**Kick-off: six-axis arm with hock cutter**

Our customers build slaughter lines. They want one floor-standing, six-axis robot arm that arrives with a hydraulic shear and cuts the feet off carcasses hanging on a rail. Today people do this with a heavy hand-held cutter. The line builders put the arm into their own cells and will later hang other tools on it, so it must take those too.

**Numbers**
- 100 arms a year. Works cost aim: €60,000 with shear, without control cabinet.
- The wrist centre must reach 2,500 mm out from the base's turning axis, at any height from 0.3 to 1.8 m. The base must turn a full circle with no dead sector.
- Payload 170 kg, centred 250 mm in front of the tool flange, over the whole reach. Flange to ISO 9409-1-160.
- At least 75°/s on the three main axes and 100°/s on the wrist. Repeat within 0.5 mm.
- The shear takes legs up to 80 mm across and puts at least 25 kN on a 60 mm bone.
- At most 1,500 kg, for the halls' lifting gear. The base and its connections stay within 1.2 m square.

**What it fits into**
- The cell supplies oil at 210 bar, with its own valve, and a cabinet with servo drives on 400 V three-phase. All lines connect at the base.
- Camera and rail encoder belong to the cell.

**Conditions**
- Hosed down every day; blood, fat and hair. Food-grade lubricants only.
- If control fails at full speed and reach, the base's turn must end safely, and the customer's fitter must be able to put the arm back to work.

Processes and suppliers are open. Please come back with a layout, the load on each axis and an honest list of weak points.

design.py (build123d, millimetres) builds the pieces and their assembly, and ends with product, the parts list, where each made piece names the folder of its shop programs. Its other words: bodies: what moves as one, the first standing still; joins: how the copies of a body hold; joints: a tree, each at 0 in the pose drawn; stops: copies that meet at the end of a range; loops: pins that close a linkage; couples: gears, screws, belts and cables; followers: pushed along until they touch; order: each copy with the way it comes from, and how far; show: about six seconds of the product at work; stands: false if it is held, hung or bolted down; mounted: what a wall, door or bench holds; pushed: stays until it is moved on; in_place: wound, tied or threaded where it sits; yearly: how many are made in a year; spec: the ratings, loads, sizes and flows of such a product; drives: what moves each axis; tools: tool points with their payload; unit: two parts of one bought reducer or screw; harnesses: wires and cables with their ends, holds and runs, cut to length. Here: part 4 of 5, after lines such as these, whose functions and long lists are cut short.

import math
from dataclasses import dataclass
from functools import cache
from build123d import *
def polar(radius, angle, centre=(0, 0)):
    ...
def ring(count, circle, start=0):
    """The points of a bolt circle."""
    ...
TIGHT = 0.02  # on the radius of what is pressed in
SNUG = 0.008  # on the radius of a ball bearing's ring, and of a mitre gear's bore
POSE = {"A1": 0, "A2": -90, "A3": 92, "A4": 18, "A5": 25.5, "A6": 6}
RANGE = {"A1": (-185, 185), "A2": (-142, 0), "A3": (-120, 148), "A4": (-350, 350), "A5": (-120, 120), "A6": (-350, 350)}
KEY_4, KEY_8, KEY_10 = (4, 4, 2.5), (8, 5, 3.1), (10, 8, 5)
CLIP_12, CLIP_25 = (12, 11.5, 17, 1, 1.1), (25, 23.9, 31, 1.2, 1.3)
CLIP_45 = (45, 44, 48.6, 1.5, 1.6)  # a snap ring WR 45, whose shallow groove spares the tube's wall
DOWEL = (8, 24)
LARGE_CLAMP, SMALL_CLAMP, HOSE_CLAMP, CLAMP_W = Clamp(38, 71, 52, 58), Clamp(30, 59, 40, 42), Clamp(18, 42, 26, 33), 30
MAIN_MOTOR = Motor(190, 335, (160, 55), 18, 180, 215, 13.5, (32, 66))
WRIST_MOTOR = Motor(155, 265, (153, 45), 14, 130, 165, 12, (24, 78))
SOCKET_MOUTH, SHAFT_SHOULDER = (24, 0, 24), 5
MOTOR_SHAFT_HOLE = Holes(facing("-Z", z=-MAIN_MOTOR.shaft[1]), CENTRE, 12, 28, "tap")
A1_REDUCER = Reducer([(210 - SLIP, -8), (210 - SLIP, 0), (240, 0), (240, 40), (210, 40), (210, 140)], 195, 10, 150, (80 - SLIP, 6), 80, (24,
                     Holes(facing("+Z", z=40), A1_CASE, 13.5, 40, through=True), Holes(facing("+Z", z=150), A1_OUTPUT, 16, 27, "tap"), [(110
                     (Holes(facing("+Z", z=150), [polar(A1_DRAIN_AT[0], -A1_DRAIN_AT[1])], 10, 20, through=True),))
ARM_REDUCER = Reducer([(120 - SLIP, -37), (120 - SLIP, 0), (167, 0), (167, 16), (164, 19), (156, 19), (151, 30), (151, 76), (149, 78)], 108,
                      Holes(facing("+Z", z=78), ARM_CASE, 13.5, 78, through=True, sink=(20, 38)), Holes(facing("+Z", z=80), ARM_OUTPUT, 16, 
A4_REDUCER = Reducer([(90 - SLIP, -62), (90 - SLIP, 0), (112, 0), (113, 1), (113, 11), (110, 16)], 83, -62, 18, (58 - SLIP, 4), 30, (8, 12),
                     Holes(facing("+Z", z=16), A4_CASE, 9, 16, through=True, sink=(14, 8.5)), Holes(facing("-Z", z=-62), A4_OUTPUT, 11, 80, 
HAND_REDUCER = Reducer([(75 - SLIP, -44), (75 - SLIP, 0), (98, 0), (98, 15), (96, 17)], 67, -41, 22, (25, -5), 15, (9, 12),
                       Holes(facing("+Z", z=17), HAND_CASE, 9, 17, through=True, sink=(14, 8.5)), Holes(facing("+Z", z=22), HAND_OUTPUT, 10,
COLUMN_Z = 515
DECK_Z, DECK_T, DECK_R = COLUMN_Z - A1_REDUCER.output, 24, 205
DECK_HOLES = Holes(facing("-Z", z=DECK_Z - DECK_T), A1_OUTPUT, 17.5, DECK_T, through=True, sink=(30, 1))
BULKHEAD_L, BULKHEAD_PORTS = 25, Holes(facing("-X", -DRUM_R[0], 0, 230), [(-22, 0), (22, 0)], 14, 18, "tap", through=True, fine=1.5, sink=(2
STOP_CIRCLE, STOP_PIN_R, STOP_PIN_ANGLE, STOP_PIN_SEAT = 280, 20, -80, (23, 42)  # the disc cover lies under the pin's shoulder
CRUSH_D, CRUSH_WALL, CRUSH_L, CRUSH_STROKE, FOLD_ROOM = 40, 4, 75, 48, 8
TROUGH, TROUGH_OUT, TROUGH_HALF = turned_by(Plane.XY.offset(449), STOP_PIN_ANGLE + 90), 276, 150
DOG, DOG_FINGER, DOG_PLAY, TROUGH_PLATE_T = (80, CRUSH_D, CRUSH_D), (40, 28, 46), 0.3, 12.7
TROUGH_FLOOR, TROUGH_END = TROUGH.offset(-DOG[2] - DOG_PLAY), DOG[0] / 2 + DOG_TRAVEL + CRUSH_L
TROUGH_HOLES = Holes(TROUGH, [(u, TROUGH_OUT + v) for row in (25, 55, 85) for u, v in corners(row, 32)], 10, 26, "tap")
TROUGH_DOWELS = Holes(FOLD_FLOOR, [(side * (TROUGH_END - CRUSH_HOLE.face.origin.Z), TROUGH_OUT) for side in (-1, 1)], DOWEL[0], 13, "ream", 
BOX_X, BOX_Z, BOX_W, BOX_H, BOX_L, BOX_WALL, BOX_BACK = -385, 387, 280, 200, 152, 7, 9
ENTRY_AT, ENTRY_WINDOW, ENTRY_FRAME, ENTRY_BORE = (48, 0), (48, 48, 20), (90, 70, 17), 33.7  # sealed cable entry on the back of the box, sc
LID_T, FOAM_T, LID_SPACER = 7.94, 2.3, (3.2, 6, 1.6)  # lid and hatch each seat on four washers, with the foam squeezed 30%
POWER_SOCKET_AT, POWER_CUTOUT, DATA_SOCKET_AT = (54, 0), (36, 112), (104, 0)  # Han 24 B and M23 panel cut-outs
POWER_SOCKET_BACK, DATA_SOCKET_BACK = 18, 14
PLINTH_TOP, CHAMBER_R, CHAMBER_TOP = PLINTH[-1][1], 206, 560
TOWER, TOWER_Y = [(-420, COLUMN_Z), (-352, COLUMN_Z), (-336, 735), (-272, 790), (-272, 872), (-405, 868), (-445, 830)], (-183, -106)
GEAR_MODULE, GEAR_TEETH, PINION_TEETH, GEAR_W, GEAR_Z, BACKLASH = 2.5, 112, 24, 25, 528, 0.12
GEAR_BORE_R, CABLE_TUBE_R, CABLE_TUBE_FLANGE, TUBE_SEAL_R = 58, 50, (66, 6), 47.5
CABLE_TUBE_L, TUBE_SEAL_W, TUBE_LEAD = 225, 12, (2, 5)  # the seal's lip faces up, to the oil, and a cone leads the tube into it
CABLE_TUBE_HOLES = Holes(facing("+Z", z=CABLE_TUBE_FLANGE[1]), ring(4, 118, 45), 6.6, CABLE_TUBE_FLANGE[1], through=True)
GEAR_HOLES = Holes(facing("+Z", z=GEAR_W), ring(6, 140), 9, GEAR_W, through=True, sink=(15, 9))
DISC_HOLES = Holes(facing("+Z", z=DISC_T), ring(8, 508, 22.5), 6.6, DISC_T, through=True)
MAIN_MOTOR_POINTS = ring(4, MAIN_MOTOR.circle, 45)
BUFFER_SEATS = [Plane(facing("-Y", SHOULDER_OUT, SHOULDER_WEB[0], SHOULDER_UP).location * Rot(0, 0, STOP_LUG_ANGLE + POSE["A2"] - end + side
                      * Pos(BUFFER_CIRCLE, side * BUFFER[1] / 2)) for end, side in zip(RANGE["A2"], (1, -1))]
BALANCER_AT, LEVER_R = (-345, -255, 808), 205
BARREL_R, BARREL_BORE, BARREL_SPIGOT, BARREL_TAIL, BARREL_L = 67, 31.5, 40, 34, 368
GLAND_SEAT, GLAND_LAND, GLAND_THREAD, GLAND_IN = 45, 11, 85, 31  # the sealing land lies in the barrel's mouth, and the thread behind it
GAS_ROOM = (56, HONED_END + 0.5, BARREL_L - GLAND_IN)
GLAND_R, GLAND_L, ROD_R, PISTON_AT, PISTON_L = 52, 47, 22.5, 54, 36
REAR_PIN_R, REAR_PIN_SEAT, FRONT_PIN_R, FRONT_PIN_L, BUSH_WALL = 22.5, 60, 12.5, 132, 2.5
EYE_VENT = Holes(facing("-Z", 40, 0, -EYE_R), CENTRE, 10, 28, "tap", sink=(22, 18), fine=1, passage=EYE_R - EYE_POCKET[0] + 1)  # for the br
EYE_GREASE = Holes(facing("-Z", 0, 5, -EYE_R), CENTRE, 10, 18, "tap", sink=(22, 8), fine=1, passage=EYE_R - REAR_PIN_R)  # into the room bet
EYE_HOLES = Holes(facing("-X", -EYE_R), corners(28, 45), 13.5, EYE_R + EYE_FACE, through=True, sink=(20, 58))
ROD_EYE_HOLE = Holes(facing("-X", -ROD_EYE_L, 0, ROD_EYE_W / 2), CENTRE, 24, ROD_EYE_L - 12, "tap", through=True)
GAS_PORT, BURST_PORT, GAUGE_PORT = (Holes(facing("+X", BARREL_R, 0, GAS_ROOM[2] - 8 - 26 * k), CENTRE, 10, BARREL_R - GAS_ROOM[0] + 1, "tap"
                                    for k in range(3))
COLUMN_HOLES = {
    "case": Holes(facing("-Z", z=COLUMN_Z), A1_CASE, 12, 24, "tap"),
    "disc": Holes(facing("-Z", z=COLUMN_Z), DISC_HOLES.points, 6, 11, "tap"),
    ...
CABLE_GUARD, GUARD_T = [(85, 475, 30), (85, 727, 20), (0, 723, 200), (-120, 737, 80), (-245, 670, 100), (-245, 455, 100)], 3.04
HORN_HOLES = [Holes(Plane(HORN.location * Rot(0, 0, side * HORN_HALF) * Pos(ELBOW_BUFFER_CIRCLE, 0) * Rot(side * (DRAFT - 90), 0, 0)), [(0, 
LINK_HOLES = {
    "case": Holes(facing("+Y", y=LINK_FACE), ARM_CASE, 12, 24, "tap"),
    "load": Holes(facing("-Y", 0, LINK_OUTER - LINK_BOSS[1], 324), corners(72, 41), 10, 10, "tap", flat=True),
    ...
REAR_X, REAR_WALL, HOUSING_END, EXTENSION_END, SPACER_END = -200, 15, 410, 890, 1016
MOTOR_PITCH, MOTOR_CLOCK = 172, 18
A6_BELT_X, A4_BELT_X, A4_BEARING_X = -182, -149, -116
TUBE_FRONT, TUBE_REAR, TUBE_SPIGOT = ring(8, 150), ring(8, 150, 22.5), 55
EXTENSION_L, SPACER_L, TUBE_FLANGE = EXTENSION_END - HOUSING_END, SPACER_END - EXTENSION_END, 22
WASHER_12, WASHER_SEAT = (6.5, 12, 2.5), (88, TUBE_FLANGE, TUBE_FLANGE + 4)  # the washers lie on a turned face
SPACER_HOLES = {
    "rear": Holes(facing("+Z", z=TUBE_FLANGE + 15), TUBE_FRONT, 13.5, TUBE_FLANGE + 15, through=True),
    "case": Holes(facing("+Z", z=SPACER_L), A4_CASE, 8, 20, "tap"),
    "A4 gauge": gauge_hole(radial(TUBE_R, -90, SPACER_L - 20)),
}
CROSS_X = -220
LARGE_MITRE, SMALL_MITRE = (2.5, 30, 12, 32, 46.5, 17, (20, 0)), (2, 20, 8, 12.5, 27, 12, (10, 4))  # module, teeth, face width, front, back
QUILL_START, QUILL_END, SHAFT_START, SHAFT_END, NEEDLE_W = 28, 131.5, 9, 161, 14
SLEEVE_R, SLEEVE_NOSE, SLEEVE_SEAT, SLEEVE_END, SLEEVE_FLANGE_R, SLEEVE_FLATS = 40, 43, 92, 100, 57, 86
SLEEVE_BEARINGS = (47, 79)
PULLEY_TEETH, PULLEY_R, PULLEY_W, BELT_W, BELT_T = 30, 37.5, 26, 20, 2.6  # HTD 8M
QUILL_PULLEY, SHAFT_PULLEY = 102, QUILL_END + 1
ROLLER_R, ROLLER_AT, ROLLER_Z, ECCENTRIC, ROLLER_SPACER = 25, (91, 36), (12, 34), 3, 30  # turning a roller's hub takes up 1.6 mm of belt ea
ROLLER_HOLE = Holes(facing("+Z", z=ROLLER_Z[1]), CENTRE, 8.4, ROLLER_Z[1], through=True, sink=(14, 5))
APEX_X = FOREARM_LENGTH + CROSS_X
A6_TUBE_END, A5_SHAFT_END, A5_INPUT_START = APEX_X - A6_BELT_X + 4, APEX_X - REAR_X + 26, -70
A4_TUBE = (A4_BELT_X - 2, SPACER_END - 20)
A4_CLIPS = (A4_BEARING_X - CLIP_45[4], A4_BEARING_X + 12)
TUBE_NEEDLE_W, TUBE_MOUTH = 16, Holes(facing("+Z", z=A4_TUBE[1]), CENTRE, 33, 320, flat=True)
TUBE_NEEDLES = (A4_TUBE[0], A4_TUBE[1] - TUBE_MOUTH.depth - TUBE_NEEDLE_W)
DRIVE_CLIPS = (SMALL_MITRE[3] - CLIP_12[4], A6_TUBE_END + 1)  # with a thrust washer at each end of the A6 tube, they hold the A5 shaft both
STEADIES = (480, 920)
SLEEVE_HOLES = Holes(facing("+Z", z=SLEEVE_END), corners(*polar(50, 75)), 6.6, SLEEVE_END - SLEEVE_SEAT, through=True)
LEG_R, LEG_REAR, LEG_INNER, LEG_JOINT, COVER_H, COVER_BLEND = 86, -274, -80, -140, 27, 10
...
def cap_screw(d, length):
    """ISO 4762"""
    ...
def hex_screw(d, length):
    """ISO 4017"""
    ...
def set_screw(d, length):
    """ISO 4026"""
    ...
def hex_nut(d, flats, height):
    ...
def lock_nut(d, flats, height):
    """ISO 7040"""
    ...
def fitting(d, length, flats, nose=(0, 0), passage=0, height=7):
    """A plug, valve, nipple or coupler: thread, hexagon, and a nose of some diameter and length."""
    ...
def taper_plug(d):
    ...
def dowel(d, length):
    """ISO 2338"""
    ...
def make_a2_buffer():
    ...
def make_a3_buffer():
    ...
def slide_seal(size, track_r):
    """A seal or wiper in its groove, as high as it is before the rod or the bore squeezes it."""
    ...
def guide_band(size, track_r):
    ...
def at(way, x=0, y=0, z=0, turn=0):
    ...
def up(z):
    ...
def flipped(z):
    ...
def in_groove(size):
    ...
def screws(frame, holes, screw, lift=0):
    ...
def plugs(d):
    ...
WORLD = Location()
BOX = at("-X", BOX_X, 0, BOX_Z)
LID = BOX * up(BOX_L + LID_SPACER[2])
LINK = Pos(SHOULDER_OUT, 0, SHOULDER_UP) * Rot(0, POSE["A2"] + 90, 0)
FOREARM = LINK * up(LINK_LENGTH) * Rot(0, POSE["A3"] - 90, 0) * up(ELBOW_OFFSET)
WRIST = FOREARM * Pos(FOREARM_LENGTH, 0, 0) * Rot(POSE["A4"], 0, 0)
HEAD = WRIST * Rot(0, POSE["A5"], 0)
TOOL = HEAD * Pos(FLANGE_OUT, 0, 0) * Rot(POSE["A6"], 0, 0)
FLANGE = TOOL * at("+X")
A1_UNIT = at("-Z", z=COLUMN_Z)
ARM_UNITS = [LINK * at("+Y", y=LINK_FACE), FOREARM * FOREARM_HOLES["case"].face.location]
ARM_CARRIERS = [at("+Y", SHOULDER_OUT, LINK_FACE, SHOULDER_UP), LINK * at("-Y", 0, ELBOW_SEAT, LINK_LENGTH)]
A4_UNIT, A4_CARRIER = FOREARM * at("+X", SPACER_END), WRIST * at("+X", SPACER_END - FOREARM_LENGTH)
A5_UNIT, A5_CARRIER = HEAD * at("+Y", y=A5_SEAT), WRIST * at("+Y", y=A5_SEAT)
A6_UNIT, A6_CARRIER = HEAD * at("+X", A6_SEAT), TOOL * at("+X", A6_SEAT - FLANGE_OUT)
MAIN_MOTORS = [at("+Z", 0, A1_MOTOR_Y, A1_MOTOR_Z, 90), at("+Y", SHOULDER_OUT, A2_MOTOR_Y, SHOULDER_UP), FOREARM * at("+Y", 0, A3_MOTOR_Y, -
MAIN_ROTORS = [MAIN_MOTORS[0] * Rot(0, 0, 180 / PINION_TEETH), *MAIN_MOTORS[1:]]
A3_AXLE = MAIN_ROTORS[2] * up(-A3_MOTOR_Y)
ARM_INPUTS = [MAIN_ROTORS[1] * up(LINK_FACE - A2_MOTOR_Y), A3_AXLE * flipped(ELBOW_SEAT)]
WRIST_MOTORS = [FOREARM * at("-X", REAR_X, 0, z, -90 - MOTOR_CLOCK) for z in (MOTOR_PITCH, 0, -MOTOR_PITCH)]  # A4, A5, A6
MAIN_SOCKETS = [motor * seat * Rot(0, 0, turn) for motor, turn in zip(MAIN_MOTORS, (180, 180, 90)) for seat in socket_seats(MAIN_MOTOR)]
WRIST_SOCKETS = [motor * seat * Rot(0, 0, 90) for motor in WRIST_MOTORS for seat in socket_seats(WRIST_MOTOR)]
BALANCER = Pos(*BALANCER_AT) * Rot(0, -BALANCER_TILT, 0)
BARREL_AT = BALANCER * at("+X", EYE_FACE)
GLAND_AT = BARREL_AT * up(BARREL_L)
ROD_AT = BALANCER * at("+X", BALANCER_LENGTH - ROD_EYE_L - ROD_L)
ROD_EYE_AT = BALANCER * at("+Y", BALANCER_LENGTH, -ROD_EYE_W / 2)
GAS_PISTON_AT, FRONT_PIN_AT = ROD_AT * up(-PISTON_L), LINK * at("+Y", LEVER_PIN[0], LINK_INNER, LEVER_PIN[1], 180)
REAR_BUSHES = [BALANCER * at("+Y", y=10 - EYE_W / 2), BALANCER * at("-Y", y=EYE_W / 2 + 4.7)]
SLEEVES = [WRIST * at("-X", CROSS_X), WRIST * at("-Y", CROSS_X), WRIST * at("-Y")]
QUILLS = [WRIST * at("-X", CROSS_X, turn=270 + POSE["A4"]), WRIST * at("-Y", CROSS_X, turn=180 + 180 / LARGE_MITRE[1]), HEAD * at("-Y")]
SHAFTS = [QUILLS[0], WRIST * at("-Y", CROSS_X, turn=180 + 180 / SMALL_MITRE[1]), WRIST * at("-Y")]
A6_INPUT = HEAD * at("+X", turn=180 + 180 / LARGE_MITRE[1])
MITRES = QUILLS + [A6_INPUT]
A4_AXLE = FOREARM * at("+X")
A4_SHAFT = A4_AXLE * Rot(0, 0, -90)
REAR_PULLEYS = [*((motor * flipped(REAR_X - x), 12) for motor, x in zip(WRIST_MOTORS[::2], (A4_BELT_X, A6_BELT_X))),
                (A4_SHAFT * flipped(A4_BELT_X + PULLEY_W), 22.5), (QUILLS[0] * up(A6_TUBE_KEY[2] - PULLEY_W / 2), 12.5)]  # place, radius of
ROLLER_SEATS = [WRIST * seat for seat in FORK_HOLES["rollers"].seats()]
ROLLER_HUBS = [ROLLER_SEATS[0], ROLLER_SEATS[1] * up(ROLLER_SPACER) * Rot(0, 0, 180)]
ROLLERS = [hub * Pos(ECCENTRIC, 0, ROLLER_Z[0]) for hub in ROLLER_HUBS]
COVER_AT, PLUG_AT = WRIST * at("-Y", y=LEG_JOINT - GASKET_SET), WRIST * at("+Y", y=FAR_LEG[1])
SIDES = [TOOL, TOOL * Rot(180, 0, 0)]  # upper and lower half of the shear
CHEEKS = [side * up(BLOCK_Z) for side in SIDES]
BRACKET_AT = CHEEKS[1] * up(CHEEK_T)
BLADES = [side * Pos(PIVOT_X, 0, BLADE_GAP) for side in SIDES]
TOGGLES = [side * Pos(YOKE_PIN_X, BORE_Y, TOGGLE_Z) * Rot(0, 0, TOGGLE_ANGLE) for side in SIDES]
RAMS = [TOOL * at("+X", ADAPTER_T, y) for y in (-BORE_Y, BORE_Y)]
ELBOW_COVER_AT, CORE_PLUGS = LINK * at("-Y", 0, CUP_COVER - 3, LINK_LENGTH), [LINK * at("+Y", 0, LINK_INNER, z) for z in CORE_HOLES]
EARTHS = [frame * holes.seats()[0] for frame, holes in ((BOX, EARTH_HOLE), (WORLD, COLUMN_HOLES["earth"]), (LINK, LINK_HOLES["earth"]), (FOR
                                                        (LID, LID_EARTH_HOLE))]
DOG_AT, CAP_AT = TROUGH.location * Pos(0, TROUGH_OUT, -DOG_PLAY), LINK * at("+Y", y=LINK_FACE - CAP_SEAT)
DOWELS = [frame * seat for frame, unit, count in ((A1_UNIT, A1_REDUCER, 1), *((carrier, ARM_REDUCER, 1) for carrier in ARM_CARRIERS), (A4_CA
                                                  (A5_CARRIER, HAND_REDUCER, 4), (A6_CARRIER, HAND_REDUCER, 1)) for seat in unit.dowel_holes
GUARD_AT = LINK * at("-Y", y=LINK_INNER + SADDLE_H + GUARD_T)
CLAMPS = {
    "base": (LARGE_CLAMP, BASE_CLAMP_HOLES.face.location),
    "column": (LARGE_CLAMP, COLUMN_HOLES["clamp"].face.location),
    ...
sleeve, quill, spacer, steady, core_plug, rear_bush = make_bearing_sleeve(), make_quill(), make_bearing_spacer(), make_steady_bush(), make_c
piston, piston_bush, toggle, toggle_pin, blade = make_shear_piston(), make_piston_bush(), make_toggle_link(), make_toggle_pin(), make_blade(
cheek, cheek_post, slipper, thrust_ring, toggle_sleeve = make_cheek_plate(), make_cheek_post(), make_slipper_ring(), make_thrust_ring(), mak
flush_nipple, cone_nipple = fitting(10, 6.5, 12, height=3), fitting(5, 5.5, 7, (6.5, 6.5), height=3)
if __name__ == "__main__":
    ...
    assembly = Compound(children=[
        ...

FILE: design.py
        *[A1_UNIT * up(z) * main_bearing(A1_REDUCER) for z in bearing_starts(A1_REDUCER)],  # A1 main bearing
        A1_UNIT * up(A1_REDUCER.case[-1][1] - 6.5) * output_seal(A1_REDUCER),  # A1 output seal-1
        *screws(A1_UNIT, A1_REDUCER.case_holes, cap_screw(12, 60)),  # A1 case screw
        *screws(WORLD, DECK_HOLES, cap_screw(16, 45)),  # A1 output screw
        up(GEAR_Z) * make_centre_gear(),  # Centre gear-1
        *screws(up(GEAR_Z), GEAR_HOLES, cap_screw(8, 30)),  # Gear screw
        MAIN_ROTORS[0] * up(-MAIN_MOTOR.shaft[1] - 0.5) * make_a1_pinion(),  # A1 pinion-1
        *screws(MAIN_ROTORS[0], MOTOR_SHAFT_HOLE, plain_ring(6.5, 18.5, 3), 0.5),  # Pinion washer
        *screws(MAIN_ROTORS[0], MOTOR_SHAFT_HOLE, cap_screw(12, 25), 3.5),  # Pinion screw
        WORLD * make_column(),  # Column-1
        A1_UNIT * make_disc_cover(),  # Disc cover-1
        *screws(A1_UNIT, DISC_HOLES, cap_screw(6, 12)),  # Disc screw
        up(PLINTH_TOP - 1) * make_cable_tube(),  # Cable tube-1
        *screws(up(PLINTH_TOP - 1), CABLE_TUBE_HOLES, cap_screw(6, 16)),  # Tube screw
        flipped(DECK_Z + TUBE_SEAL_W) * lip_seal(TUBE_SEAL_R, 55.1, TUBE_SEAL_W),  # Tube seal-1
        Pos(*polar(STOP_CIRCLE, STOP_PIN_ANGLE), COLUMN_Z) * make_stop_pin(),  # Stop pin-1
        DOG_AT * make_stop_dog(),  # Stop dog-1
        *[TROUGH_FLOOR.location * Pos(0, TROUGH_OUT, CRUSH_D / 2) * Rot(0, 0, turn) * Pos(-TROUGH_END, 0) * Rot(0, 90, 0) * make_a1_buffer() for turn in (0, 180)],  # A1 buffer
        *[seat * dowel(*DOWEL) for seat in TROUGH_DOWELS.seats(-DOWEL[1] / 2)],  # Buffer dowel
        TROUGH.location * make_trough_plate(),  # Trough plate-1
        *screws(WORLD, TROUGH_HOLES, cap_screw(10, 35), TROUGH_PLATE_T),  # Trough screw
        *[seat.location * make_a2_buffer() for seat in BUFFER_SEATS],  # A2 buffer
        *screws(WORLD, COLUMN_HOLES["buffers"], cap_screw(12, 35)),  # Buffer screw
        *[LINK * holes.seats()[0] * make_a3_buffer() for holes in HORN_HOLES],  # A3 buffer
        *[place * taper_plug(10) for place in plugs(10)],  # Small taper plug
        *[place * taper_plug(20) for place in plugs(20)],  # Large taper plug
        *[place * dowel(*DOWEL) for place in DOWELS],  # Output dowel
        *[plug for frame, holes in ((WORLD, COLUMN_HOLES["A1 oil"]), (WRIST, FORK_HOLES["oil"]), (HEAD, HEAD_HOLES["oil"])) for plug in screws(frame, holes, fitting(16, 12, 19))],  # Oil plug

        *[motor * motor_stator(MAIN_MOTOR) for motor in MAIN_MOTORS],  # Main motor stator
        *[rotor * motor_rotor(MAIN_MOTOR) for rotor in MAIN_ROTORS],  # Main motor rotor
        *[motor * up(motor_room(MAIN_MOTOR)[2]) * motor_brake(MAIN_MOTOR) for motor in MAIN_MOTORS],  # Main motor brake
        *[motor * up(motor_room(MAIN_MOTOR)[3]) * motor_resolver(MAIN_MOTOR) for motor in MAIN_MOTORS],  # Main motor resolver
        *[seat * make_motor_socket() for seat in MAIN_SOCKETS],  # Main motor socket
        *[motor * Pos(u, v, MAIN_MOTOR.flange) * cap_screw(12, 35) for motor in MAIN_MOTORS for u, v in MAIN_MOTOR_POINTS],  # Main motor screw
        *[unit * reducer_case(ARM_REDUCER) for unit in ARM_UNITS],  # Arm reducer case
        *[unit * reducer_carrier(ARM_REDUCER) for unit in ARM_CARRIERS],  # Arm reducer carrier
        *[axle * input_sleeve(ARM_REDUCER, KEY_10, 16.01, -36, 106) for axle in ARM_INPUTS],  # Arm reducer input
        *[unit * up(z) * main_bearing(ARM_REDUCER) for unit in ARM_UNITS for z in bearing_starts(ARM_REDUCER)],  # Arm main bearing
        *[unit * up(ARM_REDUCER.case[-1][1] - 6.5) * output_seal(ARM_REDUCER) for unit in ARM_UNITS],  # Arm output seal
        *[screw for unit in ARM_UNITS for screw in screws(unit, ARM_REDUCER.case_holes, cap_screw(12, 60))],  # Arm case screw
        *screws(WORLD, COLUMN_HOLES["output"], cap_screw(16, 50)),  # Arm output screw
        *screws(LINK, LINK_HOLES["output"], cap_screw(16, 50)),  # Arm output screw
        LINK * make_link_arm(),  # Link arm-1
        ELBOW_COVER_AT * make_elbow_cover(),  # Elbow cover-1
        ELBOW_COVER_AT * in_groove(ELBOW_GROOVE) * o_ring(239, 3),  # Elbow seal-1
        *screws(ELBOW_COVER_AT, ELBOW_SCREW, cap_screw(6, 16)),  # Elbow screw
        CAP_AT * make_reducer_cap(),  # Reducer cap-1
        CAP_AT * in_groove(CAP_GROOVE) * o_ring(235, 3),  # Reducer cap seal-1
        *[place * core_plug for place in CORE_PLUGS],  # Core plug
        *[place * in_groove(CORE_PLUG_GROOVE) * o_ring(85, 3) for place in CORE_PLUGS],  # Core seal
        GUARD_AT * make_cable_guard(),  # Cable guard-1
        *[LINK * seat * cap_screw(6, 12) for seat in LINK_HOLES["guard"].seats(GUARD_T)],  # Guard screw

        BALANCER * make_balancer_eye(),  # Balancer eye-1
        *[place * rear_bush for place in REAR_BUSHES],  # Rear bush
        *[place * in_groove(REAR_BUSH_GROOVE) * o_ring(44.5, 1.5) for place in REAR_BUSHES],  # Rear pivot seal
        *screws(BALANCER, EYE_VENT, fitting(10, 7, 14, passage=6)),  # Balancer vent
        *[seat * flush_nipple for seat in (BALANCER * EYE_GREASE.seats()[0], FRONT_PIN_AT)],  # Flush grease nipple
        at("-Y", BALANCER_AT[0], TOWER_Y[0] + REAR_PIN_SEAT, BALANCER_AT[2]) * make_rear_pin(),  # Rear pin-1
        at("+Y", BALANCER_AT[0], TOWER_Y[1] - 1, BALANCER_AT[2]) * lock_nut(20, 30, 18),  # Rear pin nut-1
        BARREL_AT * make_balancer_barrel(),  # Balancer barrel-1
        *screws(BALANCER, EYE_HOLES, cap_screw(12, 120)),  # Barrel screw
        *screws(BARREL_AT, GAS_PORT, fitting(10, 10, 14, (8, 12))),  # Gas valve
        *screws(BARREL_AT, BURST_PORT, fitting(10, 8, 14, (11, 4))),  # Burst disc
        *screws(BARREL_AT, GAUGE_PORT, fitting(10, 8, 14, (23, 11))),  # Pressure gauge
        GLAND_AT * make_balancer_gland(),  # Balancer gland-1
        GLAND_AT * up(-BACK_UP_T / 2) * in_groove(GLAND_GROOVE) * o_ring(85, 3),  # Barrel seal-1
        GLAND_AT * up(GLAND_GROOVE[2] - BACK_UP_T) * open_ring(GLAND_GROOVE[0], GLAND_SEAT, BACK_UP_T, gap=1),  # Back-up ring-1
        *[GAS_PISTON_AT * up(size[1] - GAS_PISTON_GROOVES[0][1]) * slide_seal(GAS_PISTON_GROOVES[0], BARREL_BORE) for size in GAS_PISTON_GROOVES],  # Gas seal
        *[GLAND_AT * up(size[1] - ROD_SEAL_GROOVES[0][1]) * slide_seal(ROD_SEAL_GROOVES[0], ROD_R) for size in ROD_SEAL_GROOVES],  # Rod seal
        *[GLAND_AT * up(size[1] - ROD_BAND_GROOVES[0][1]) * guide_band(ROD_BAND_GROOVES[0], ROD_R) for size in ROD_BAND_GROOVES],  # Rod guide ring
        GLAND_AT * slide_seal(ROD_WIPER_GROOVE, ROD_R),  # Rod wiper-1
        GAS_PISTON_AT * make_balancer_piston(),  # Balancer piston-1
        ROD_AT * make_balancer_rod(),  # Balancer rod-1
        ROD_EYE_AT * make_rod_eye(),  # Rod eye-1
        ROD_EYE_AT * make_front_bush(),  # Front bush-1
        *[ROD_EYE_AT * in_groove(size) * o_ring(24.5, 1.5) for size in FRONT_BUSH_GROOVES],  # Front pivot seal
        FRONT_PIN_AT * make_front_pin(),  # Front pin-1

        FOREARM * make_forearm_housing(),  # Forearm housing-1
        A3_AXLE * make_a3_input_shaft(),  # A3 input shaft-1
        A3_AXLE * seated_key(*A3_KEY),  # Key 10x8x40-1
        A3_AXLE * up(-42) * lip_seal(17.5, 23.5, 7),  # A3 input seal-1
        A4_AXLE * up(HOUSING_END) * make_arm_extension(),  # Arm extension-1
        *[A4_AXLE * Pos(u, v, HOUSING_END + TUBE_FLANGE) * plain_ring(*WASHER_12) for u, v in TUBE_REAR],  # Extension washer
        *[A4_AXLE * Pos(u, v, HOUSING_END + TUBE_FLANGE + WASHER_12[2]) * cap_screw(12, 50) for u, v in TUBE_REAR],  # Extension screw
        A4_AXLE * up(EXTENSION_END) * make_forearm_spacer(),  # Forearm spacer-1
        *screws(A4_AXLE * up(EXTENSION_END), SPACER_HOLES["rear"], plain_ring(*WASHER_12)),  # Spacer washer
        *screws(A4_AXLE * up(EXTENSION_END), SPACER_HOLES["rear"], cap_screw(12, 60), WASHER_12[2]),  # Spacer screw
        A4_AXLE * flipped(EXTENSION_END + SPACER_FLOOR) * lip_seal(22.5, *A4_SEAL),  # A4 input seal-1
        *[motor * motor_stator(WRIST_MOTOR) for motor in WRIST_MOTORS],  # Wrist motor stator
        *[motor * motor_rotor(WRIST_MOTOR) for motor in WRIST_MOTORS[::2]],  # Wrist motor rotor
        SHAFTS[0] * up(APEX_X - REAR_X) * motor_rotor(WRIST_MOTOR, True),  # Wrist motor socket rotor-1
        *[motor * up(motor_room(WRIST_MOTOR)[2]) * motor_brake(WRIST_MOTOR) for motor in WRIST_MOTORS],  # Wrist motor brake
        *[motor * up(motor_room(WRIST_MOTOR)[3]) * motor_resolver(WRIST_MOTOR) for motor in WRIST_MOTORS],  # Wrist motor resolver
        *[seat * make_motor_socket() for seat in WRIST_SOCKETS],  # Wrist motor socket
        *[motor * Pos(u, v, WRIST_MOTOR.flange) * cap_screw(10, 30) for motor in WRIST_MOTORS for u, v in ring(4, WRIST_MOTOR.circle, 45)],  # Wrist motor screw
        *[place * pulley(KEY_8, r, True) for place, r in REAR_PULLEYS[:2]],  # Motor pulley
        *[place * pulley(KEY_8, r, True) for place, r in REAR_PULLEYS[2:3]],  # A4 pulley
        *[place * pulley(KEY_8, r, True) for place, r in REAR_PULLEYS[3:]],  # A6 tube pulley
        *[place * at("+Y", 0, r + KEY_8[1] - KEY_8[2] + 10, PULLEY_W / 2) * set_screw(6, 10) for place, r in REAR_PULLEYS],  # Pulley set screw
        *[A4_AXLE * up(x) * Rot(0, 0, turn) * belt(MOTOR_PITCH) for x, turn in ((A4_BELT_X, 90), (A6_BELT_X, -90))],  # Motor belt
        A4_SHAFT * make_a4_drive_tube(),  # A4 drive tube-1
        *[A4_SHAFT * up(z) * circlip(CLIP_45) for z in (A4_BEARING_X - CLIP_45[3], A4_CLIPS[1])],  # Tube circlip
        A4_SHAFT * flipped(A4_TUBE[1] - 1) * lip_seal(12.5, TUBE_MOUTH.d / 2, 4),  # A6 tube seal-1
        A4_AXLE * up(A4_BEARING_X) * plain_ring(22.5 - SNUG, 26.5, 12),  # A4 bearing inner-1
        A4_AXLE * up(A4_BEARING_X) * plain_ring(26.55, 34, 12),  # A4 bearing outer-1
        *[A4_SHAFT * up(z) * plain_ring(12.52, 16 + TIGHT, TUBE_NEEDLE_W) for z in TUBE_NEEDLES],  # Tube needle bearing
        QUILLS[0] * make_a6_drive_tube(),  # A6 drive tube-1
        SHAFTS[0] * make_a5_drive_shaft(),  # A5 drive shaft-1
        *[SHAFTS[0] * up(z) * steady for z in STEADIES],  # Steady bush

        A4_UNIT * reducer_case(A4_REDUCER),  # A4 reducer case-1
        A4_CARRIER * reducer_carrier(A4_REDUCER),  # A4 reducer carrier-1
        A4_SHAFT * up(SPACER_END) * input_sleeve(A4_REDUCER, KEY_8, 22.51, -66, 10),  # A4 reducer input-1
        *[A4_UNIT * up(z) * main_bearing(A4_REDUCER) for z in bearing_starts(A4_REDUCER)],  # A4 main bearing
        A4_UNIT * up(A4_REDUCER.case[-1][1] - 6.5) * output_seal(A4_REDUCER),  # A4 output seal-1
        *screws(A4_UNIT, A4_REDUCER.case_holes, cap_screw(8, 25)),  # A4 case screw
        *screws(A4_CARRIER, A4_REDUCER.output_holes, cap_screw(10, 100)),  # A4 output screw
        WRIST * make_wrist_fork(),  # Wrist fork-1
        WRIST * at("-Y", y=LEG_JOINT) * make_wrist_gasket(),  # Wrist gasket-1
        COVER_AT * make_wrist_cover(),  # Wrist cover-1
        *screws(COVER_AT, COVER_HOLES, cap_screw(5, 20)),  # Cover screw
        *[place * sleeve for place in SLEEVES],  # Bearing sleeve
        *[place * in_groove(SLEEVE_SEAL_GROOVE) * o_ring(76.5, 2) for place in SLEEVES],  # Sleeve seal
        *[screw for place in SLEEVES for screw in screws(place, SLEEVE_HOLES, cap_screw(6, 20))],  # Sleeve screw
        *[place * up(z) * plain_ring(12.5 - SNUG, 16, 12) for place in QUILLS for z in SLEEVE_BEARINGS],  # Quill bearing inner
        *[place * up(z) * plain_ring(16.05, 23.5, 12) for place in SLEEVES for z in SLEEVE_BEARINGS],  # Quill bearing outer
        *[place * up(SLEEVE_BEARINGS[0] + 12) * spacer for place in QUILLS],  # Bearing spacer
        *[place * up(SLEEVE_BEARINGS[0] - 1.75) * open_ring(21, SLEEVE_GROOVE[0], 1.75) for place in SLEEVES],  # Circlip 47
        *[place * up(SLEEVE_END - 7) * lip_seal(12.5, 18.5, 7) for place in SLEEVES],  # Quill seal
        *[place * quill for place in QUILLS[1:]],  # Quill
        *[place * mitre_gear(LARGE_MITRE, KEY_8, 12.5) for place in MITRES],  # Large mitre gear
        *[place * up(LARGE_MITRE[4]) * plain_ring(12.55, 16, 0.5) for place in MITRES],  # Gear shim

        *[place * seated_key(*GEAR_KEY, square=True) for place in MITRES],  # Key 8x5x12
        *[place * up(LARGE_MITRE[3] - CLIP_25[3]) * circlip(CLIP_25) for place in MITRES],  # Gear circlip
        *[place * up(QUILL_CLIPS[1]) * circlip(CLIP_25) for place in QUILLS],  # Bearing circlip
        *[place * up(z) * circlip(CLIP_25) for place in QUILLS[1:] for z in (QUILL_PULLEY - CLIP_25[3], QUILL_CLIPS[3])],  # Pulley circlip
        *[place * pulley(KEY_8, 12.5) for place in (QUILLS[1] * up(QUILL_PULLEY), QUILLS[2] * flipped(QUILL_PULLEY + PULLEY_W))],  # A6 pulley
        *[place * seated_key(*key) for place, key in zip(QUILLS + [A4_SHAFT] * 2, (A6_TUBE_KEY, QUILL_KEY, QUILL_KEY, *A4_TUBE_KEYS))],  # Key 8x5x20
        *[place * up(z) * plain_ring(6.02, 8 + TIGHT, NEEDLE_W) for place, end in zip(QUILLS, (A6_TUBE_END, QUILL_END, QUILL_END)) for z in (QUILL_START, end - NEEDLE_W)],  # Needle bearing
        SHAFTS[1] * make_cross_shaft(),  # Cross shaft-1
        SHAFTS[2] * make_a5_input_shaft(),  # A5 input shaft-1
        *[place * mitre_gear(SMALL_MITRE, KEY_4, 6) for place in SHAFTS[:2]],  # Small mitre gear
        *[place * seated_key(*SMALL_GEAR_KEY, square=True) for place in SHAFTS[:2]],  # Key 4x4x14
        *[place * seated_key(*key) for place, key in zip(SHAFTS + SHAFTS[2:], (A5_MOTOR_KEY, SHAFT_KEY, SHAFT_KEY, A5_INPUT_KEY))],  # Key 4x4x20
        *[place * up(z + CLIP_12[4] - CLIP_12[3]) * circlip(CLIP_12) for place, z in zip(SHAFTS, (CROSS_CLIPS[0], CROSS_CLIPS[0], INPUT_CLIPS[0]))],  # Inner circlip
        *[place * up(CROSS_CLIPS[1]) * circlip(CLIP_12) for place in SHAFTS[1:]],  # Outer circlip
        SHAFTS[0] * up(DRIVE_CLIPS[1]) * circlip(CLIP_12),  # Outer circlip-3
        *[place * up(QUILL_START - 1) * plain_ring(6.05, 12, 0.95) for place in SHAFTS],  # Inner thrust washer
        *[place * up(QUILL_END + 0.05) * plain_ring(6.05, 12, 0.95) for place in SHAFTS[1:]],  # Outer thrust washer
        SHAFTS[0] * up(A6_TUBE_END + 0.05) * plain_ring(6.05, 12, 0.95),  # Outer thrust washer-3
        *[place * pulley(KEY_4, 6) for place in (SHAFTS[1] * up(SHAFT_PULLEY), SHAFTS[2] * flipped(SHAFT_PULLEY + PULLEY_W))],  # A5 pulley
        *[place * belt(-CROSS_X, ROLLER_AT) for place in (SLEEVES[1] * up(QUILL_PULLEY), SLEEVES[2] * flipped(SHAFT_PULLEY + PULLEY_W))],  # Wrist belt
        *[place * make_roller_hub() for place in ROLLER_HUBS],  # Tensioner hub
        *[place * plain_ring(14.05, ROLLER_R, ROLLER_Z[1] - ROLLER_Z[0]) for place in ROLLERS],  # Tensioner roller
        ROLLER_SEATS[1] * plain_ring(4.2, 9, ROLLER_SPACER),  # Tensioner spacer-1
        *screws(ROLLER_HUBS[0], ROLLER_HOLE, cap_screw(8, 40)),  # Inner tensioner screw
        *screws(ROLLER_HUBS[1], ROLLER_HOLE, cap_screw(8, 40 + ROLLER_SPACER)),  # Outer tensioner screw
        PLUG_AT * make_centring_plug(),  # Centring plug-1

        HEAD * make_wrist_head(),  # Wrist head-1
        WRIST * at("-Y", y=HEAD_FLAT + HEAD_SEAT[1]) * plain_ring(SLEEVE[1][0] - SNUG, 44, HEAD_BEARING_W),  # Head bearing inner-1
        HEAD * at("-Y", y=HEAD_FLAT + HEAD_SEAT[1]) * plain_ring(44.05, HEAD_SEAT[0] + SNUG, HEAD_BEARING_W),  # Head bearing outer-1
        HEAD * at("-Y", y=HEAD_FLAT + HEAD_SEAL_W) * lip_seal(SLEEVE_R - 0.3, HEAD_SEAT[0], HEAD_SEAL_W),  # Head seal-1
        A5_UNIT * reducer_case(HAND_REDUCER),  # A5 reducer case-1
        A5_CARRIER * reducer_carrier(HAND_REDUCER),  # A5 reducer carrier-1
        SHAFTS[2] * flipped(-A5_SEAT) * input_sleeve(HAND_REDUCER, KEY_4, 6.01, -44, 12),  # A5 reducer input-1
        *[A5_UNIT * up(z) * main_bearing(HAND_REDUCER) for z in bearing_starts(HAND_REDUCER)],  # A5 main bearing
        A5_UNIT * up(HAND_REDUCER.case[-1][1] - 6.5) * output_seal(HAND_REDUCER),  # A5 output seal-1
        A6_UNIT * reducer_case(HAND_REDUCER),  # A6 reducer case-1
        A6_CARRIER * reducer_carrier(HAND_REDUCER),  # A6 reducer carrier-1
        A6_INPUT * make_a6_reducer_input(),  # A6 reducer input-1
        *[A6_UNIT * up(z) * main_bearing(HAND_REDUCER) for z in bearing_starts(HAND_REDUCER)],  # A6 main bearing
        A6_UNIT * up(HAND_REDUCER.case[-1][1] - 6.5) * output_seal(HAND_REDUCER),  # A6 output seal-1
        *[screw for unit in (A5_UNIT, A6_UNIT) for screw in screws(unit, HAND_REDUCER.case_holes, cap_screw(8, 20))],  # Hand case screw
        *screws(PLUG_AT, PLUG_HOLES, cap_screw(10, 35)),  # Hand output screw
        *screws(FLANGE, FLANGE_HOLES["output"], cap_screw(10, 35)),  # Hand output screw
        FLANGE * make_tool_flange(),  # Tool flange-1

        FLANGE * make_shear_adapter(),  # Shear adapter-1
        *screws(FLANGE, ADAPTER_HOLES["flange"], cap_screw(8, 20)),  # Adapter screw
        *screws(FLANGE, ADAPTER_HOLES["block"], cap_screw(8, 20)),  # Block screw
        *screws(FLANGE, ADAPTER_HOLES["dowel"], dowel(10, 20), -8.5),  # Adapter dowel
        TOOL * make_shear_body(),  # Shear body-1
        *screws(TOOL, BODY_HOLES["ports"], plain_ring(*BONDED_SEAL)),  # Coupler washer
        *screws(TOOL, BODY_HOLES["ports"], fitting(10, 8, 14, (11, COUPLER_NOSE), 5, COUPLER_HEX), BONDED_SEAL[2]),  # Hose coupler
        *[ram * piston for ram in RAMS],  # Shear piston
        *[ram * up(BORE_END - ADAPTER_T) * piston_bush for ram in RAMS],  # Piston bush
        *[ram * up(BORE_END - ADAPTER_T) * in_groove(BUSH_SEAL_GROOVE) * o_ring(32.5, 2) for ram in RAMS],  # Bush seal
        *[ram * slide_seal(RAM_GROOVE, BORE_R) for ram in RAMS],  # Piston seal
        *[ram * guide_band(RAM_BAND_GROOVE, BORE_R) for ram in RAMS],  # Piston guide ring
        *[ram * up(BORE_END - ADAPTER_T) * slide_seal(RAM_BUSH_GROOVE, RAM_R) for ram in RAMS],  # Ram seal
        *[ram * up(BORE_END - ADAPTER_T) * slide_seal(RAM_WIPER_GROOVE, RAM_R) for ram in RAMS],  # Ram wiper
        *[ram * up(0.75) * o_ring(42, 2) for ram in RAMS],  # Cap seal
        TOOL * make_yoke(),  # Yoke-1
        *[place * toggle for place in TOGGLES],  # Toggle link
        *[place * blade for place in BLADES],  # Blade
        *[place * up(SUNK) * plain_ring(PIVOT_R + 0.01, PIVOT_BUSH[0] + TIGHT, PIVOT_BUSH[1]) for place in BLADES],  # Pivot bush
        *[place * up(BOSS_H) * thrust_ring for place in BLADES],  # Thrust ring
        *[place * Pos(*TAIL_PIN) * toggle_pin for place in BLADES],  # Toggle pin
        *[place * Pos(*TAIL_PIN) * toggle_sleeve for place in BLADES],  # Toggle sleeve
        *[place * Pos(*TAIL_PIN, NUT_Z) * hex_nut(*TOGGLE_NUT) for place in BLADES],  # Toggle nut
        *[screw for place in BLADES for screw in screws(place, BLADE_HOLES["heel"], hex_screw(6, 8))],  # Heel screw
        TOOL * Pos(PIVOT_X, 0, 0) * make_pivot_bolt(),  # Pivot bolt-1
        *[nipple for place in TOGGLES for nipple in screws(place, TOGGLE_GREASE, cone_nipple)],  # Grease nipple
        *screws(TOOL * Pos(PIVOT_X, 0, 0), PIVOT_GREASE[0], cone_nipple),  # Grease nipple
        SIDES[1] * Pos(PIVOT_X, 0, BLOCK_Z) * plain_ring(8.5, 20, 6),  # Pivot washer-1
        SIDES[1] * Pos(PIVOT_X, 0, BLOCK_Z + 6) * lock_nut(16, 24, 14.8),  # Pivot nut-1
        *[place * cheek for place in CHEEKS],  # Cheek plate
        *[side * Pos(YOKE_PIN_X, BORE_Y, SLIPPER_Z + 0.05) * slipper for side in SIDES],  # Slipper ring
        *[TOOL * Pos(*point) * cheek_post for point in POST_POINTS],  # Cheek post
        *screws(CHEEKS[0], CHEEK_HOLES[0], hex_screw(6, 10)),  # Cheek screw
        BRACKET_AT * make_hose_bracket(),  # Hose bracket-1
        *screws(BRACKET_AT, BRACKET_HOLES, hex_screw(6, 18)),  # Bracket screw
        *screws(CLAMPS["shear"][1], HOSE_CLAMP.holes, cap_screw(6, 35)),  # Short clamp screw
        *[washer for place in CHEEKS for holes in CHEEK_HOLES[1::2] for washer in screws(place, holes, plain_ring(5.25, 10, 2))],  # Cheek washer
        *[screw for place in CHEEKS for holes in CHEEK_HOLES[1::2] for screw in screws(place, holes, hex_screw(10, 16), 2)],  # Post screw
        *[screw for place in CHEEKS for screw in screws(place, CHEEK_HOLES[2], hex_screw(8, 12))],  # Tongue screw
    ])


# ---------------------------------------------------------------- the product

def copies(name, last, first=1):
    return [f"{name}-{k}" for k in range(first, last + 1)]


def batch(name, size, k):
    """The k-th set of copies."""
    return copies(name, size * k, size * (k - 1) + 1)


def point(frame, x=0, y=0, z=0):
    return [round(v, 3) for v in (frame * Pos(x, y, z)).position]


def way(frame, x=0, y=0, z=0):
    return [round(v, 6) for v in ((frame * Pos(x, y, z)).position - frame.position).normalized()]


def put(names, frame=None, x=0, y=0, z=0):
    """A step of assembly: the copies come from (x, y, z) off their place, in that frame."""
    step = {"put": [names] if isinstance(names, str) else names}
    return step | {"from": way(frame, x, y, z), "travel": math.hypot(x, y, z)} if frame else step


def lead_in(name, frame, *moves):
    """A step of several straight moves, from the copy's place outward."""
    return {"put": [name], "path": [[round(v * math.hypot(*move), 3) for v in way(frame, *move)] for move in moves]}


def group(name, *steps):
    return {"group": name, "steps": list(steps)}


def hinge(name, on, moves, frame, axis=(0, 0, 1), **more):
    return {"name": name, "type": "hinge", "on": on, "moves": moves, "at": point(frame), "axis": way(frame, *axis), **more}


def robot_axis(name, on, moves, frame, axis):
    return hinge(name, on, moves, frame, axis, range=[end - POSE[name] for end in RANGE[name]])


def thread(d, pitch, start, end, male=True):
    return {"male": male, "d": d, "pitch": pitch, "from": [0, 0, start], "to": [0, 0, end]}


def made(material, finish, *names):
    return {name: {"folder": name.lower().replace(" ", "_"), "material": material, "finish": finish} | ({"threads": PLANNED_THREADS[name]} if name in PLANNED_THREADS else {}) for name in names}


def bought(name, material, finish, grams, **more):
    return {"bought": name, "material": material, "finish": finish, "grams": grams, **more}


def reducer_pieces(label, name, unit, grams, input_threads=()):
    parts = ("reducer case", "reducer carrier", "reducer input", "main bearing", "output seal")
    threads = ([], unit.output_holes.threads() if unit.output_holes.kind == "tap" else [], list(input_threads), [], [])
    looks = [(STEEL, BLUE), (STEEL, "steel"), (STEEL, "steel"), ("bearing steel 100Cr6", "chrome"), ("rubber FKM", "black rubber")]
    return {f"{label} {part}": bought(name, *look, g, threads=t) for part, look, g, t in zip(parts, looks, grams, threads)}


def reducer_case_side(label, k=1):
    return [f"{label} reducer case-{k}", *batch(f"{label} main bearing", 2, k), f"{label} output seal-{k}"]


def whole_reducer(label, k=1):
    return [*reducer_case_side(label, k), f"{label} reducer carrier-{k}", f"{label} reducer input-{k}"]


def motor_pieces(label, name, grams, shaft_threads=()):
    looks = {"stator": BLACK, "rotor": "steel", "brake": "zinc steel", "resolver": BLACK, "socket": "nickel"}
    return {f"{label} motor {part}": bought(name, STEEL, look, g, threads=list(shaft_threads) * (part == "rotor")) for (part, look), g in zip(looks.items(), grams)}


def motor_case_side(label, k):
    return [f"{label} motor {part}-{k}" for part in ("stator", "brake", "resolver")] + batch(f"{label} motor socket", 2, k)


def with_washer(kind, k):
    return [f"{kind} washer-{k}", f"{kind} screw-{k}"]


def earth_screw(k):
    return [put(name, EARTHS[k - 1], z=170 if k == 1 else 20) for name in with_washer("Earth", k)]


def plug_steps(size, *numbers):
    return [put(f"{size} taper plug-{k}", plugs(10 if size == "Small" else 20)[k - 1], z=30) for k in numbers]


def dowel_steps(*numbers):
    return [put(f"Output dowel-{k}", DOWELS[k - 1], z=55) for k in numbers]


def clamps(*names):
    return [step for k, (name, (_, seat)) in enumerate(CLAMPS.items(), 1) if name in names for step in (put(CLAMP_COPIES[k - 1], seat, z=30), put(batch("Clamp screw", 2, k), seat, z=75))]


def cartridge(k):
    """Steps that build a bearing sleeve with its hollow shaft, bearings, seal and large mitre gear."""
    frame, reach = QUILLS[k - 1], A6_TUBE_END if k == 1 else 100
    inner, outer = batch("Quill bearing inner", 2, k), batch("Quill bearing outer", 2, k)
    return [put(HOLLOW_SHAFTS[k - 1]), put(f"Needle bearing-{2 * k - 1}", frame, z=-20), put(f"Bearing circlip-{k}", frame, z=-70),
            put([inner[1], outer[1]], frame, z=-70), put(f"Bearing spacer-{k}", frame, z=-60), put([inner[0], outer[0]], frame, z=-40),
            *large_gear(k)[:2], put(f"Bearing sleeve-{k}", frame, z=reach), put(f"Circlip 47-{k}", frame, z=-30), put(f"Quill seal-{k}", frame, z=reach),
            put(f"Sleeve seal-{k}", frame, z=-70), *large_gear(k)[2:]]


def large_gear(k):
    frame = MITRES[k - 1]
    return [put(f"Gear shim-{k}", frame, z=-30), put(f"Key 8x5x12-{k}", frame, y=30), put(f"Large mitre gear-{k}", frame, z=-30), put(f"Gear circlip-{k}", frame, z=-20)]


def small_gear(k):
    frame = SHAFTS[k - 1]
    return [put(f"Inner thrust washer-{k}", frame, z=-20), put(f"Key 4x4x14-{k}", frame, y=10), put(f"Small mitre gear-{k}", frame, z=-20), put(f"Inner circlip-{k}", frame, z=-10)]


def pulley_seat(k):
    return [put(f"Pulley circlip-{2 * k - 3}", QUILLS[k - 1], z=70), put(f"Key 8x5x20-{k}", QUILLS[k - 1], y=20),
            put(f"Outer thrust washer-{k - 1}", SHAFTS[k - 1], z=40), put(f"Key 4x4x20-{k}", SHAFTS[k - 1], y=20)]


def side_belts():
    """Each belt slides over the open side of its first pulley; then come the second pulley and the tensioner."""
    names = ["A6 pulley-1", "Pulley circlip-2", "Wrist belt-1", "A6 pulley-2", "Pulley circlip-4", ["Tensioner hub-1", "Tensioner roller-1"], "Inner tensioner screw-1",
             "A5 pulley-1", "Outer circlip-1", "Wrist belt-2", "A5 pulley-2", "Outer circlip-2", "Tensioner spacer-1", ["Tensioner hub-2", "Tensioner roller-2"], "Outer tensioner screw-1"]
    return [put(name, WRIST, y=-90) for name in names]


def on_large_gear(k):
    return [f"{name}-{k}" for name in ("Large mitre gear", "Gear shim", "Key 8x5x12", "Gear circlip")]


def on_hollow_shaft(k):
    return [HOLLOW_SHAFTS[k - 1], *on_large_gear(k), *batch("Quill bearing inner", 2, k), *batch("Needle bearing", 2, k),
            *(f"{name}-{k}" for name in ("Bearing spacer", "Bearing circlip", "Key 8x5x20")),
            *([f"A6 pulley-{k - 1}", *batch("Pulley circlip", 2, k - 1)] if k > 1 else ["A6 tube pulley-1", "Pulley set screw-4"])]


def on_inner_shaft(k):
    return [*(f"{name}-{k}" for name in ("Inner circlip", "Inner thrust washer", "Key 4x4x20")), *(f"{name}-{k}" for name in ("Small mitre gear", "Key 4x4x14") if k < 3),
            *(f"{name}-{k - 1}" for name in ("A5 pulley", "Outer circlip", "Outer thrust washer") if k > 1)]


BLUE, BLACK, BRIGHT = "#1cb0e6 paint", "black paint", "stainless steel"
# 42CrMo4, and stainless steel 420 that is not hardened, are bought quenched and tempered; the foam is EPDM sponge
STEEL, ALUMINIUM = "alloy steel 42CrMo4", "aluminium 6061-T6"
HOLLOW_SHAFTS = ["A6 drive tube-1", "Quill-1", "Quill-2"]
MAIN_MOTOR_NAME = "AC servo motor 400 V 5.6 kW, 30 N m lasting at standstill, 18 N m at 3000 rpm, 75 N m peak, with 24 V brake, resolver, shaft seal and food-grade grease, flange 190"
WRIST_MOTOR_NAME = "AC servo motor 400 V 2.2 kW, 10 N m lasting at standstill, 7 N m at 3000 rpm, 25 N m peak, with 24 V brake, resolver and food-grade grease, flange 155"
PLANNED_THREADS = {
    "Balancer barrel": [thread(GLAND_THREAD, 2, BARREL_L - GLAND_LAND - 1, GAS_ROOM[2], False)],
    "Balancer gland": [thread(GLAND_THREAD, 2, GLAND_RELIEF[1], -GLAND_IN)],
    "Balancer piston": GAS_PISTON_HOLES["rod"].threads(),
    "Balancer rod": [thread(24, 3, -6, -ROD_END), thread(24, 3, ROD_L + 6, ROD_L + ROD_END)],
    "Rod eye": ROD_EYE_HOLE.threads(),
    "Shear piston": [thread(12, 1.75, RAM_RELIEF[2], RAM[-1][1])],
    "Yoke": YOKE_HOLES.threads(),
}
# Socket screws are class 12.9, drawn to the preload of 8.8 where they bear on aluminium; those that lie open on the shear are A4-80.
# All threads but the earth screws' go in with a sealing threadlocker. Liquid gasket seals the flanges of motors, reducers, cable tube and centring plug,
# and the forearm spacer's rear face, with a bead round each screw
SCREWS = {
    "Box screw": "M8x20", "Lid screw": "M6x20", "Board screw": "M3x6", "Socket screw": "M4x10", "A1 case screw": "M12x60", "A1 output screw": "M16x45", "Gear screw": "M8x30",
    "Pinion screw": "M12x25", "Disc screw": "M6x12", "Main motor screw": "M12x35", "Arm case screw": "M12x60", "Arm output screw": "M16x50", "Barrel screw": "M12x120",
    "Extension screw": "M12x50", "Spacer screw": "M12x60", "Wrist motor screw": "M10x30", "A4 case screw": "M8x25", "A4 output screw": "M10x100", "Cover screw": "M5x20",
    "Sleeve screw": "M6x20", "Hand case screw": "M8x20", "Hand output screw": "M10x35", "Block screw": "M8x20", "Tube screw": "M6x16",
    "Earth screw": "M6x8", "Guard screw": "M6x12", "Clamp screw": "M6x40", "Inner tensioner screw": "M8x40", "Outer tensioner screw": "M8x70",
    "Entry screw": "M5x25", "Hatch screw": "M6x16", "Trough screw": "M10x35", "Buffer screw": "M12x35",
}
O_RINGS = {
    "Elbow seal": "239x3", "Reducer cap seal": "235x3", "Core seal": "85x3", "Barrel seal": "85x3", "Sleeve seal": "76.5x2", "Cap seal": "42x2", "Bush seal": "32.5x2",
    "Rear pivot seal": "44.5x1.5", "Front pivot seal": "24.5x1.5",
}
PRESSED = [
    ("Tube seal-1", "A1 reducer carrier-1"), ("Elbow seal-1", "Link arm-1"), ("Elbow seal-1", "Elbow cover-1"), ("Front pin-1", "Link arm-1"), ("Front bush-1", "Rod eye-1"),
    ("A3 input seal-1", "Forearm housing-1"), ("A4 bearing inner-1", "A4 drive tube-1"), ("Tube needle bearing-1", "A4 drive tube-1"),
    ("Head bearing outer-1", "Wrist head-1"), ("Head bearing inner-1", "Bearing sleeve-3"), ("Adapter dowel-1", "Shear adapter-1"),
    *(pair for k in (1, 2) for pair in ((f"Core seal-{k}", "Link arm-1"), (f"Core seal-{k}", f"Core plug-{k}"), (f"Core plug-{k}", "Link arm-1"), (f"Rear bush-{k}", "Balancer eye-1"),
                                        (f"Piston bush-{k}", "Shear body-1"), (f"Pivot bush-{k}", f"Blade-{k}"), (f"Buffer dowel-{k}", "Base-1"))),
    ("Stop pin-1", "Column-1"), ("A4 input seal-1", "Forearm spacer-1"), ("Tube needle bearing-2", "A4 drive tube-1"), ("A6 tube seal-1", "A4 drive tube-1"), ("Head seal-1", "Wrist head-1"),
    *((f"Output dowel-{k}", f"{label} reducer carrier-{n}") for k, (label, n) in enumerate([("A1", 1), ("Arm", 1), ("Arm", 2), ("A4", 1), *[("A5", 1)] * 4, ("A6", 1)], 1)),
    *((f"Quill seal-{k}", f"Bearing sleeve-{k}") for k in (1, 2, 3)),
    *zip(copies("Large mitre gear", 4) + copies("Small mitre gear", 2), HOLLOW_SHAFTS + ["A6 reducer input-1", "A5 drive shaft-1", "Cross shaft-1"]),
    *((ring_, HOLLOW_SHAFTS[k - 1]) for k in (1, 2, 3) for ring_ in batch("Quill bearing inner", 2, k) + batch("Needle bearing", 2, k)),
]
CLAMP_COPIES = copies("Large cable clamp", 2) + copies("Small cable clamp", 4) + copies("Hose clamp", 3)

# Wiring. The floor cabinet holds the six servo drives with their overload trips, the brake outputs and the stop circuit, which cuts the drives and lets the brakes close.
# 400 V: drives -> power socket -> one screened cable a motor; at rated torque 9 A to A1 (2.5 mm2), 14 A to A2 and A3 (4 mm2), 5 A to A4, A5 and A6 (0.75 mm2).
# 24 V for the brakes: cabinet -> power socket -> two cores of each motor cable, 1 A each.
# 24 V for the resolver board: cabinet -> data socket -> J7, 0.3 A. The board excites the six resolvers on J1 to J6 and sends their angles by RS-422.
# Earth: the power socket's leading PE contact and housing -> earth screws on the lid and in the box, and on to the column, the link arm and the forearm; a core to each motor besides.
# Screens: each is clamped all round in the box's cable entry, and in the metal shell of its M23 plug.
# Oil: the cell's power pack and valve -> bulkhead couplers -> two hoses along the harness -> the shear; a pressure switch on each line, at the valve, tells that the jaws are shut or open.
MOTOR_CORES = {"U": (1, "black"), "V": (2, "brown"), "PE": (3, "green-yellow"), "BRAKE+": (4, "red 0.75 mm2"), "BRAKE-": (5, "blue 0.75 mm2"), "W": (6, "grey")}
RESOLVER_CORES = {"red": "EXC_P", "green": "COS{}", "yellow": "SIN{}", "black": "EXC_N", "blue": "VMID", "white": "VMID"}
DATA_CORES = {"+24V": "red", "GND": "black", "TX_P": "green", "TX_N": "yellow", "RX_P": "blue", "RX_N": "white"}
PLUGS = [f"{kind} {k}" for k in range(1, 7) for kind in ("power", "resolver")]
HOSE_SLEEVE = "blue braid"


def end(on, by, frame, at, out, **more):
    return {"on": on, "by": by, "at": point(frame, *at), "out": way(frame, *out), **more}


def run(start, length, stop, frame=WORLD, *points):
    return [start, length, *(point(frame, *p) for p in points), stop]


def covered(cover, via):
    return {"via": via, "cover": cover}


def motor_cable(k):
    size, d, amps = {1: (2.5, 11, 9), 2: (4, 12.2, 14), 3: (4, 12.2, 14)}.get(k, (0.75, 8.1, 5))
    cores = [[name if name == "PE" else f"{name}{k}", str(6 * (k - 1) + pin), str(pin), colour, {"P": 0, "B": 1}.get(name[0], amps)] for name, (pin, colour) in MOTOR_CORES.items()]
    return {"kind": f"6x{size} screened robot cable", "d": d, "from": "supply", "to": f"power {k}", "cores": cores}


def resolver_cable(k):
    cores = [[net.format(k), str(pin), str(pin), colour, 0.05] for pin, (colour, net) in enumerate(RESOLVER_CORES.items(), 1)]
    return {"kind": "6x0.14 screened robot cable", "d": 5, "from": f"J{k}", "to": f"resolver {k}", "cores": cores}


def hose(k):
    return {"kind": "blue hydraulic hose SAE 100R8 DN5, 350 bar", "d": 8.9, "from": f"inlet {k}", "to": f"port {k}"}


ARM_HARNESS = {
    "name": "Arm",
    "after": "Box gasket-1",
    "ends": {
        "supply": end("Box lid-1", "heavy-duty 46", LID, (*POWER_SOCKET_AT, LID_T - POWER_SOCKET_BACK), (0, 0, -1), drawn="Power socket-1", amps=16),
        **{f"earth {k}": end(f"Earth screw-{k}", "ring M6", seat, (0, 0, 0), out, row=way(seat, z=1))
           for k, (seat, out) in enumerate(zip(EARTHS, ((1, -0.5, 0), (1, -1, 0), (-1, -1, 0), (0, 1, 0), (0, -1, 0))), 1)},
        **{f"J{k}": {"board": "Resolver board-1", "ref": f"J{k}", "keyed": "numbered sleeve"} for k in range(1, 7)},
        **{plug: end(copy, "M23 6" if "power" in plug else "M23 12", seat, SOCKET_MOUTH, (1, 0, 0), keyed="numbered sleeve and length")
           for plug, copy, seat in zip(PLUGS, copies("Main motor socket", 6) + copies("Wrist motor socket", 6), MAIN_SOCKETS + WRIST_SOCKETS)},
        **{f"inlet {k}": end(f"Bulkhead coupler-{k}", "fitting", seat, (0, 0, -BULKHEAD_L), (0, 0, -1)) for k, seat in enumerate(BULKHEAD_PORTS.seats(), 1)},
        **{f"port {k}": end(f"Hose coupler-{k}", "fitting", TOOL * seat, (0, 0, COUPLER_END), (0, 0, 1)) for k, seat in enumerate(BODY_HOLES["ports"].seats(), 1)},
    },
    "holds": {
        "box": {"by": "Cable entry-1", "at": point(BOX, *ENTRY_AT, BOX_BACK + ENTRY_FRAME[2] / 2), "along": way(BOX, z=-1), "after": "Lid screw-1"},
        **{name: {"by": copy, "at": point(seat, z=clamp.height / 2), "along": way(seat, 1)} for copy, (name, (clamp, seat)) in zip(CLAMP_COPIES, CLAMPS.items())},
    },

    "runs": [
        run("supply", 127, "box"), run("supply", 95, "earth 5"), run("earth 5", 260, "earth 1"), *(run(f"J{k}", 360, "box") for k in range(1, 7)),
        covered("ties", run("box", 335, "base", WORLD, (-255, 100, 340))),
        covered("braid", run("base", 1200, "column", WORLD, (60, 170, 300), (150, 110, 190), (70, 20, 110), (0, 0, 250), (0, 0, 560))),
        covered("braid", run("column", 1150, "lower", WORLD, (40, 50, 950), (10, 230, 1050), (90, 170, 1160), (260, -90, 1170))),
        covered("braid", run("lower", 278, "upper", LINK, (95, -141, 432))),
        covered("braid", run("upper", 1030, "near", LINK, (-140, -140, 540), (-300, -135, 675), (-390, -132, 800), (-210, -128, 830))),
        covered("braid", run("near", 445, "far", FOREARM, (-34, -95, -275), (-25, -20, -300), (-70, 50, -350), (-150, 100, -345))),
        run("column", 375, "power 1", WORLD, (0, -50, 870), (-110, -20, 820)), run("column", 305, "resolver 1", WORLD, (10, 10, 860), (-100, 50, 855)),
        run("column", 505, "power 2", WORLD, (95, 40, 870), (112, 130, 820), (190, 215, 750)), run("column", 535, "resolver 2", WORLD, (95, 40, 840), (112, 130, 790), (200, 250, 740)),
        run("column", 115, "earth 2"), run("lower", 120, "earth 3"), run("far", 105, "earth 4"),
        *(run("far", length, plug) for plug, length in zip(PLUGS[4:], (305, 295, 510, 570, 335, 420, 165, 225))),
        run("inlet 1", 330, "base"), run("inlet 2", 300, "base"),
        covered(HOSE_SLEEVE, run("far", 805, "forearm", FOREARM, (-165, 115, -60), (-90, 118, 80), (60, 120, 85))),
        covered(HOSE_SLEEVE, run("forearm", 1440, "fork", FOREARM, (550, 330, -60), (800, 480, -100), (1050, 380, -30))),
        covered(HOSE_SLEEVE, run("fork", 1170, "shear", WRIST, (30, 260, -80), (80, 330, -380), (200, 130, -165))),
        run("shear", 330, "port 1", TOOL, (165, 30, -52), (130, 85, -45), (65, 125, -25)), run("shear", 260, "port 2", TOOL, (165, 25, -62), (155, 95, -60), (132, 120, -28)),
    ],
    "wires": [["PE", start, f"earth {k}.1", "2.5 mm2 green-yellow flex"] for k, start in enumerate(("earth 5.1", "supply.PE", "earth 2.1", "earth 3.1", "supply.PE"), 1)],
    "cables": [cable(k) for k in range(1, 7) for cable in (motor_cable, resolver_cable)] + [hose(1), hose(2)],
}
DATA_HARNESS = {
    "name": "Data",
    "after": "Hatch gasket-1",
    "ends": {"J7": {"board": "Resolver board-1", "ref": "J7"},
             "data": end("Box lid-1", "M23 12", LID, (*DATA_SOCKET_AT, LID_T - DATA_SOCKET_BACK), (0, 0, -1), drawn="Data socket-1")},
    "runs": [covered("twisted", run("J7", 400, "data", LID, (-10, 70, -100), (50, 72, -125), (105, 55, -100)))],
    "wires": [[net, f"J7.{pin}", f"data.{pin}", f"AWG24 {colour}", 0.3] for pin, (net, colour) in enumerate(DATA_CORES.items(), 1)],
}

product = {
    "name": "Six-axis slaughterhouse robot with hydraulic hock shear",
    "yearly": 100,
    "pieces": {
        **made("ductile iron", BLUE, "Base", "Column", "Link arm", "Wrist head", "Balancer gland"),
        **made("ductile iron", BLACK, "Balancer eye"),
        **made("aluminium A356", BLUE, "Connector box", "Forearm housing", "Arm extension", "Wrist fork"),
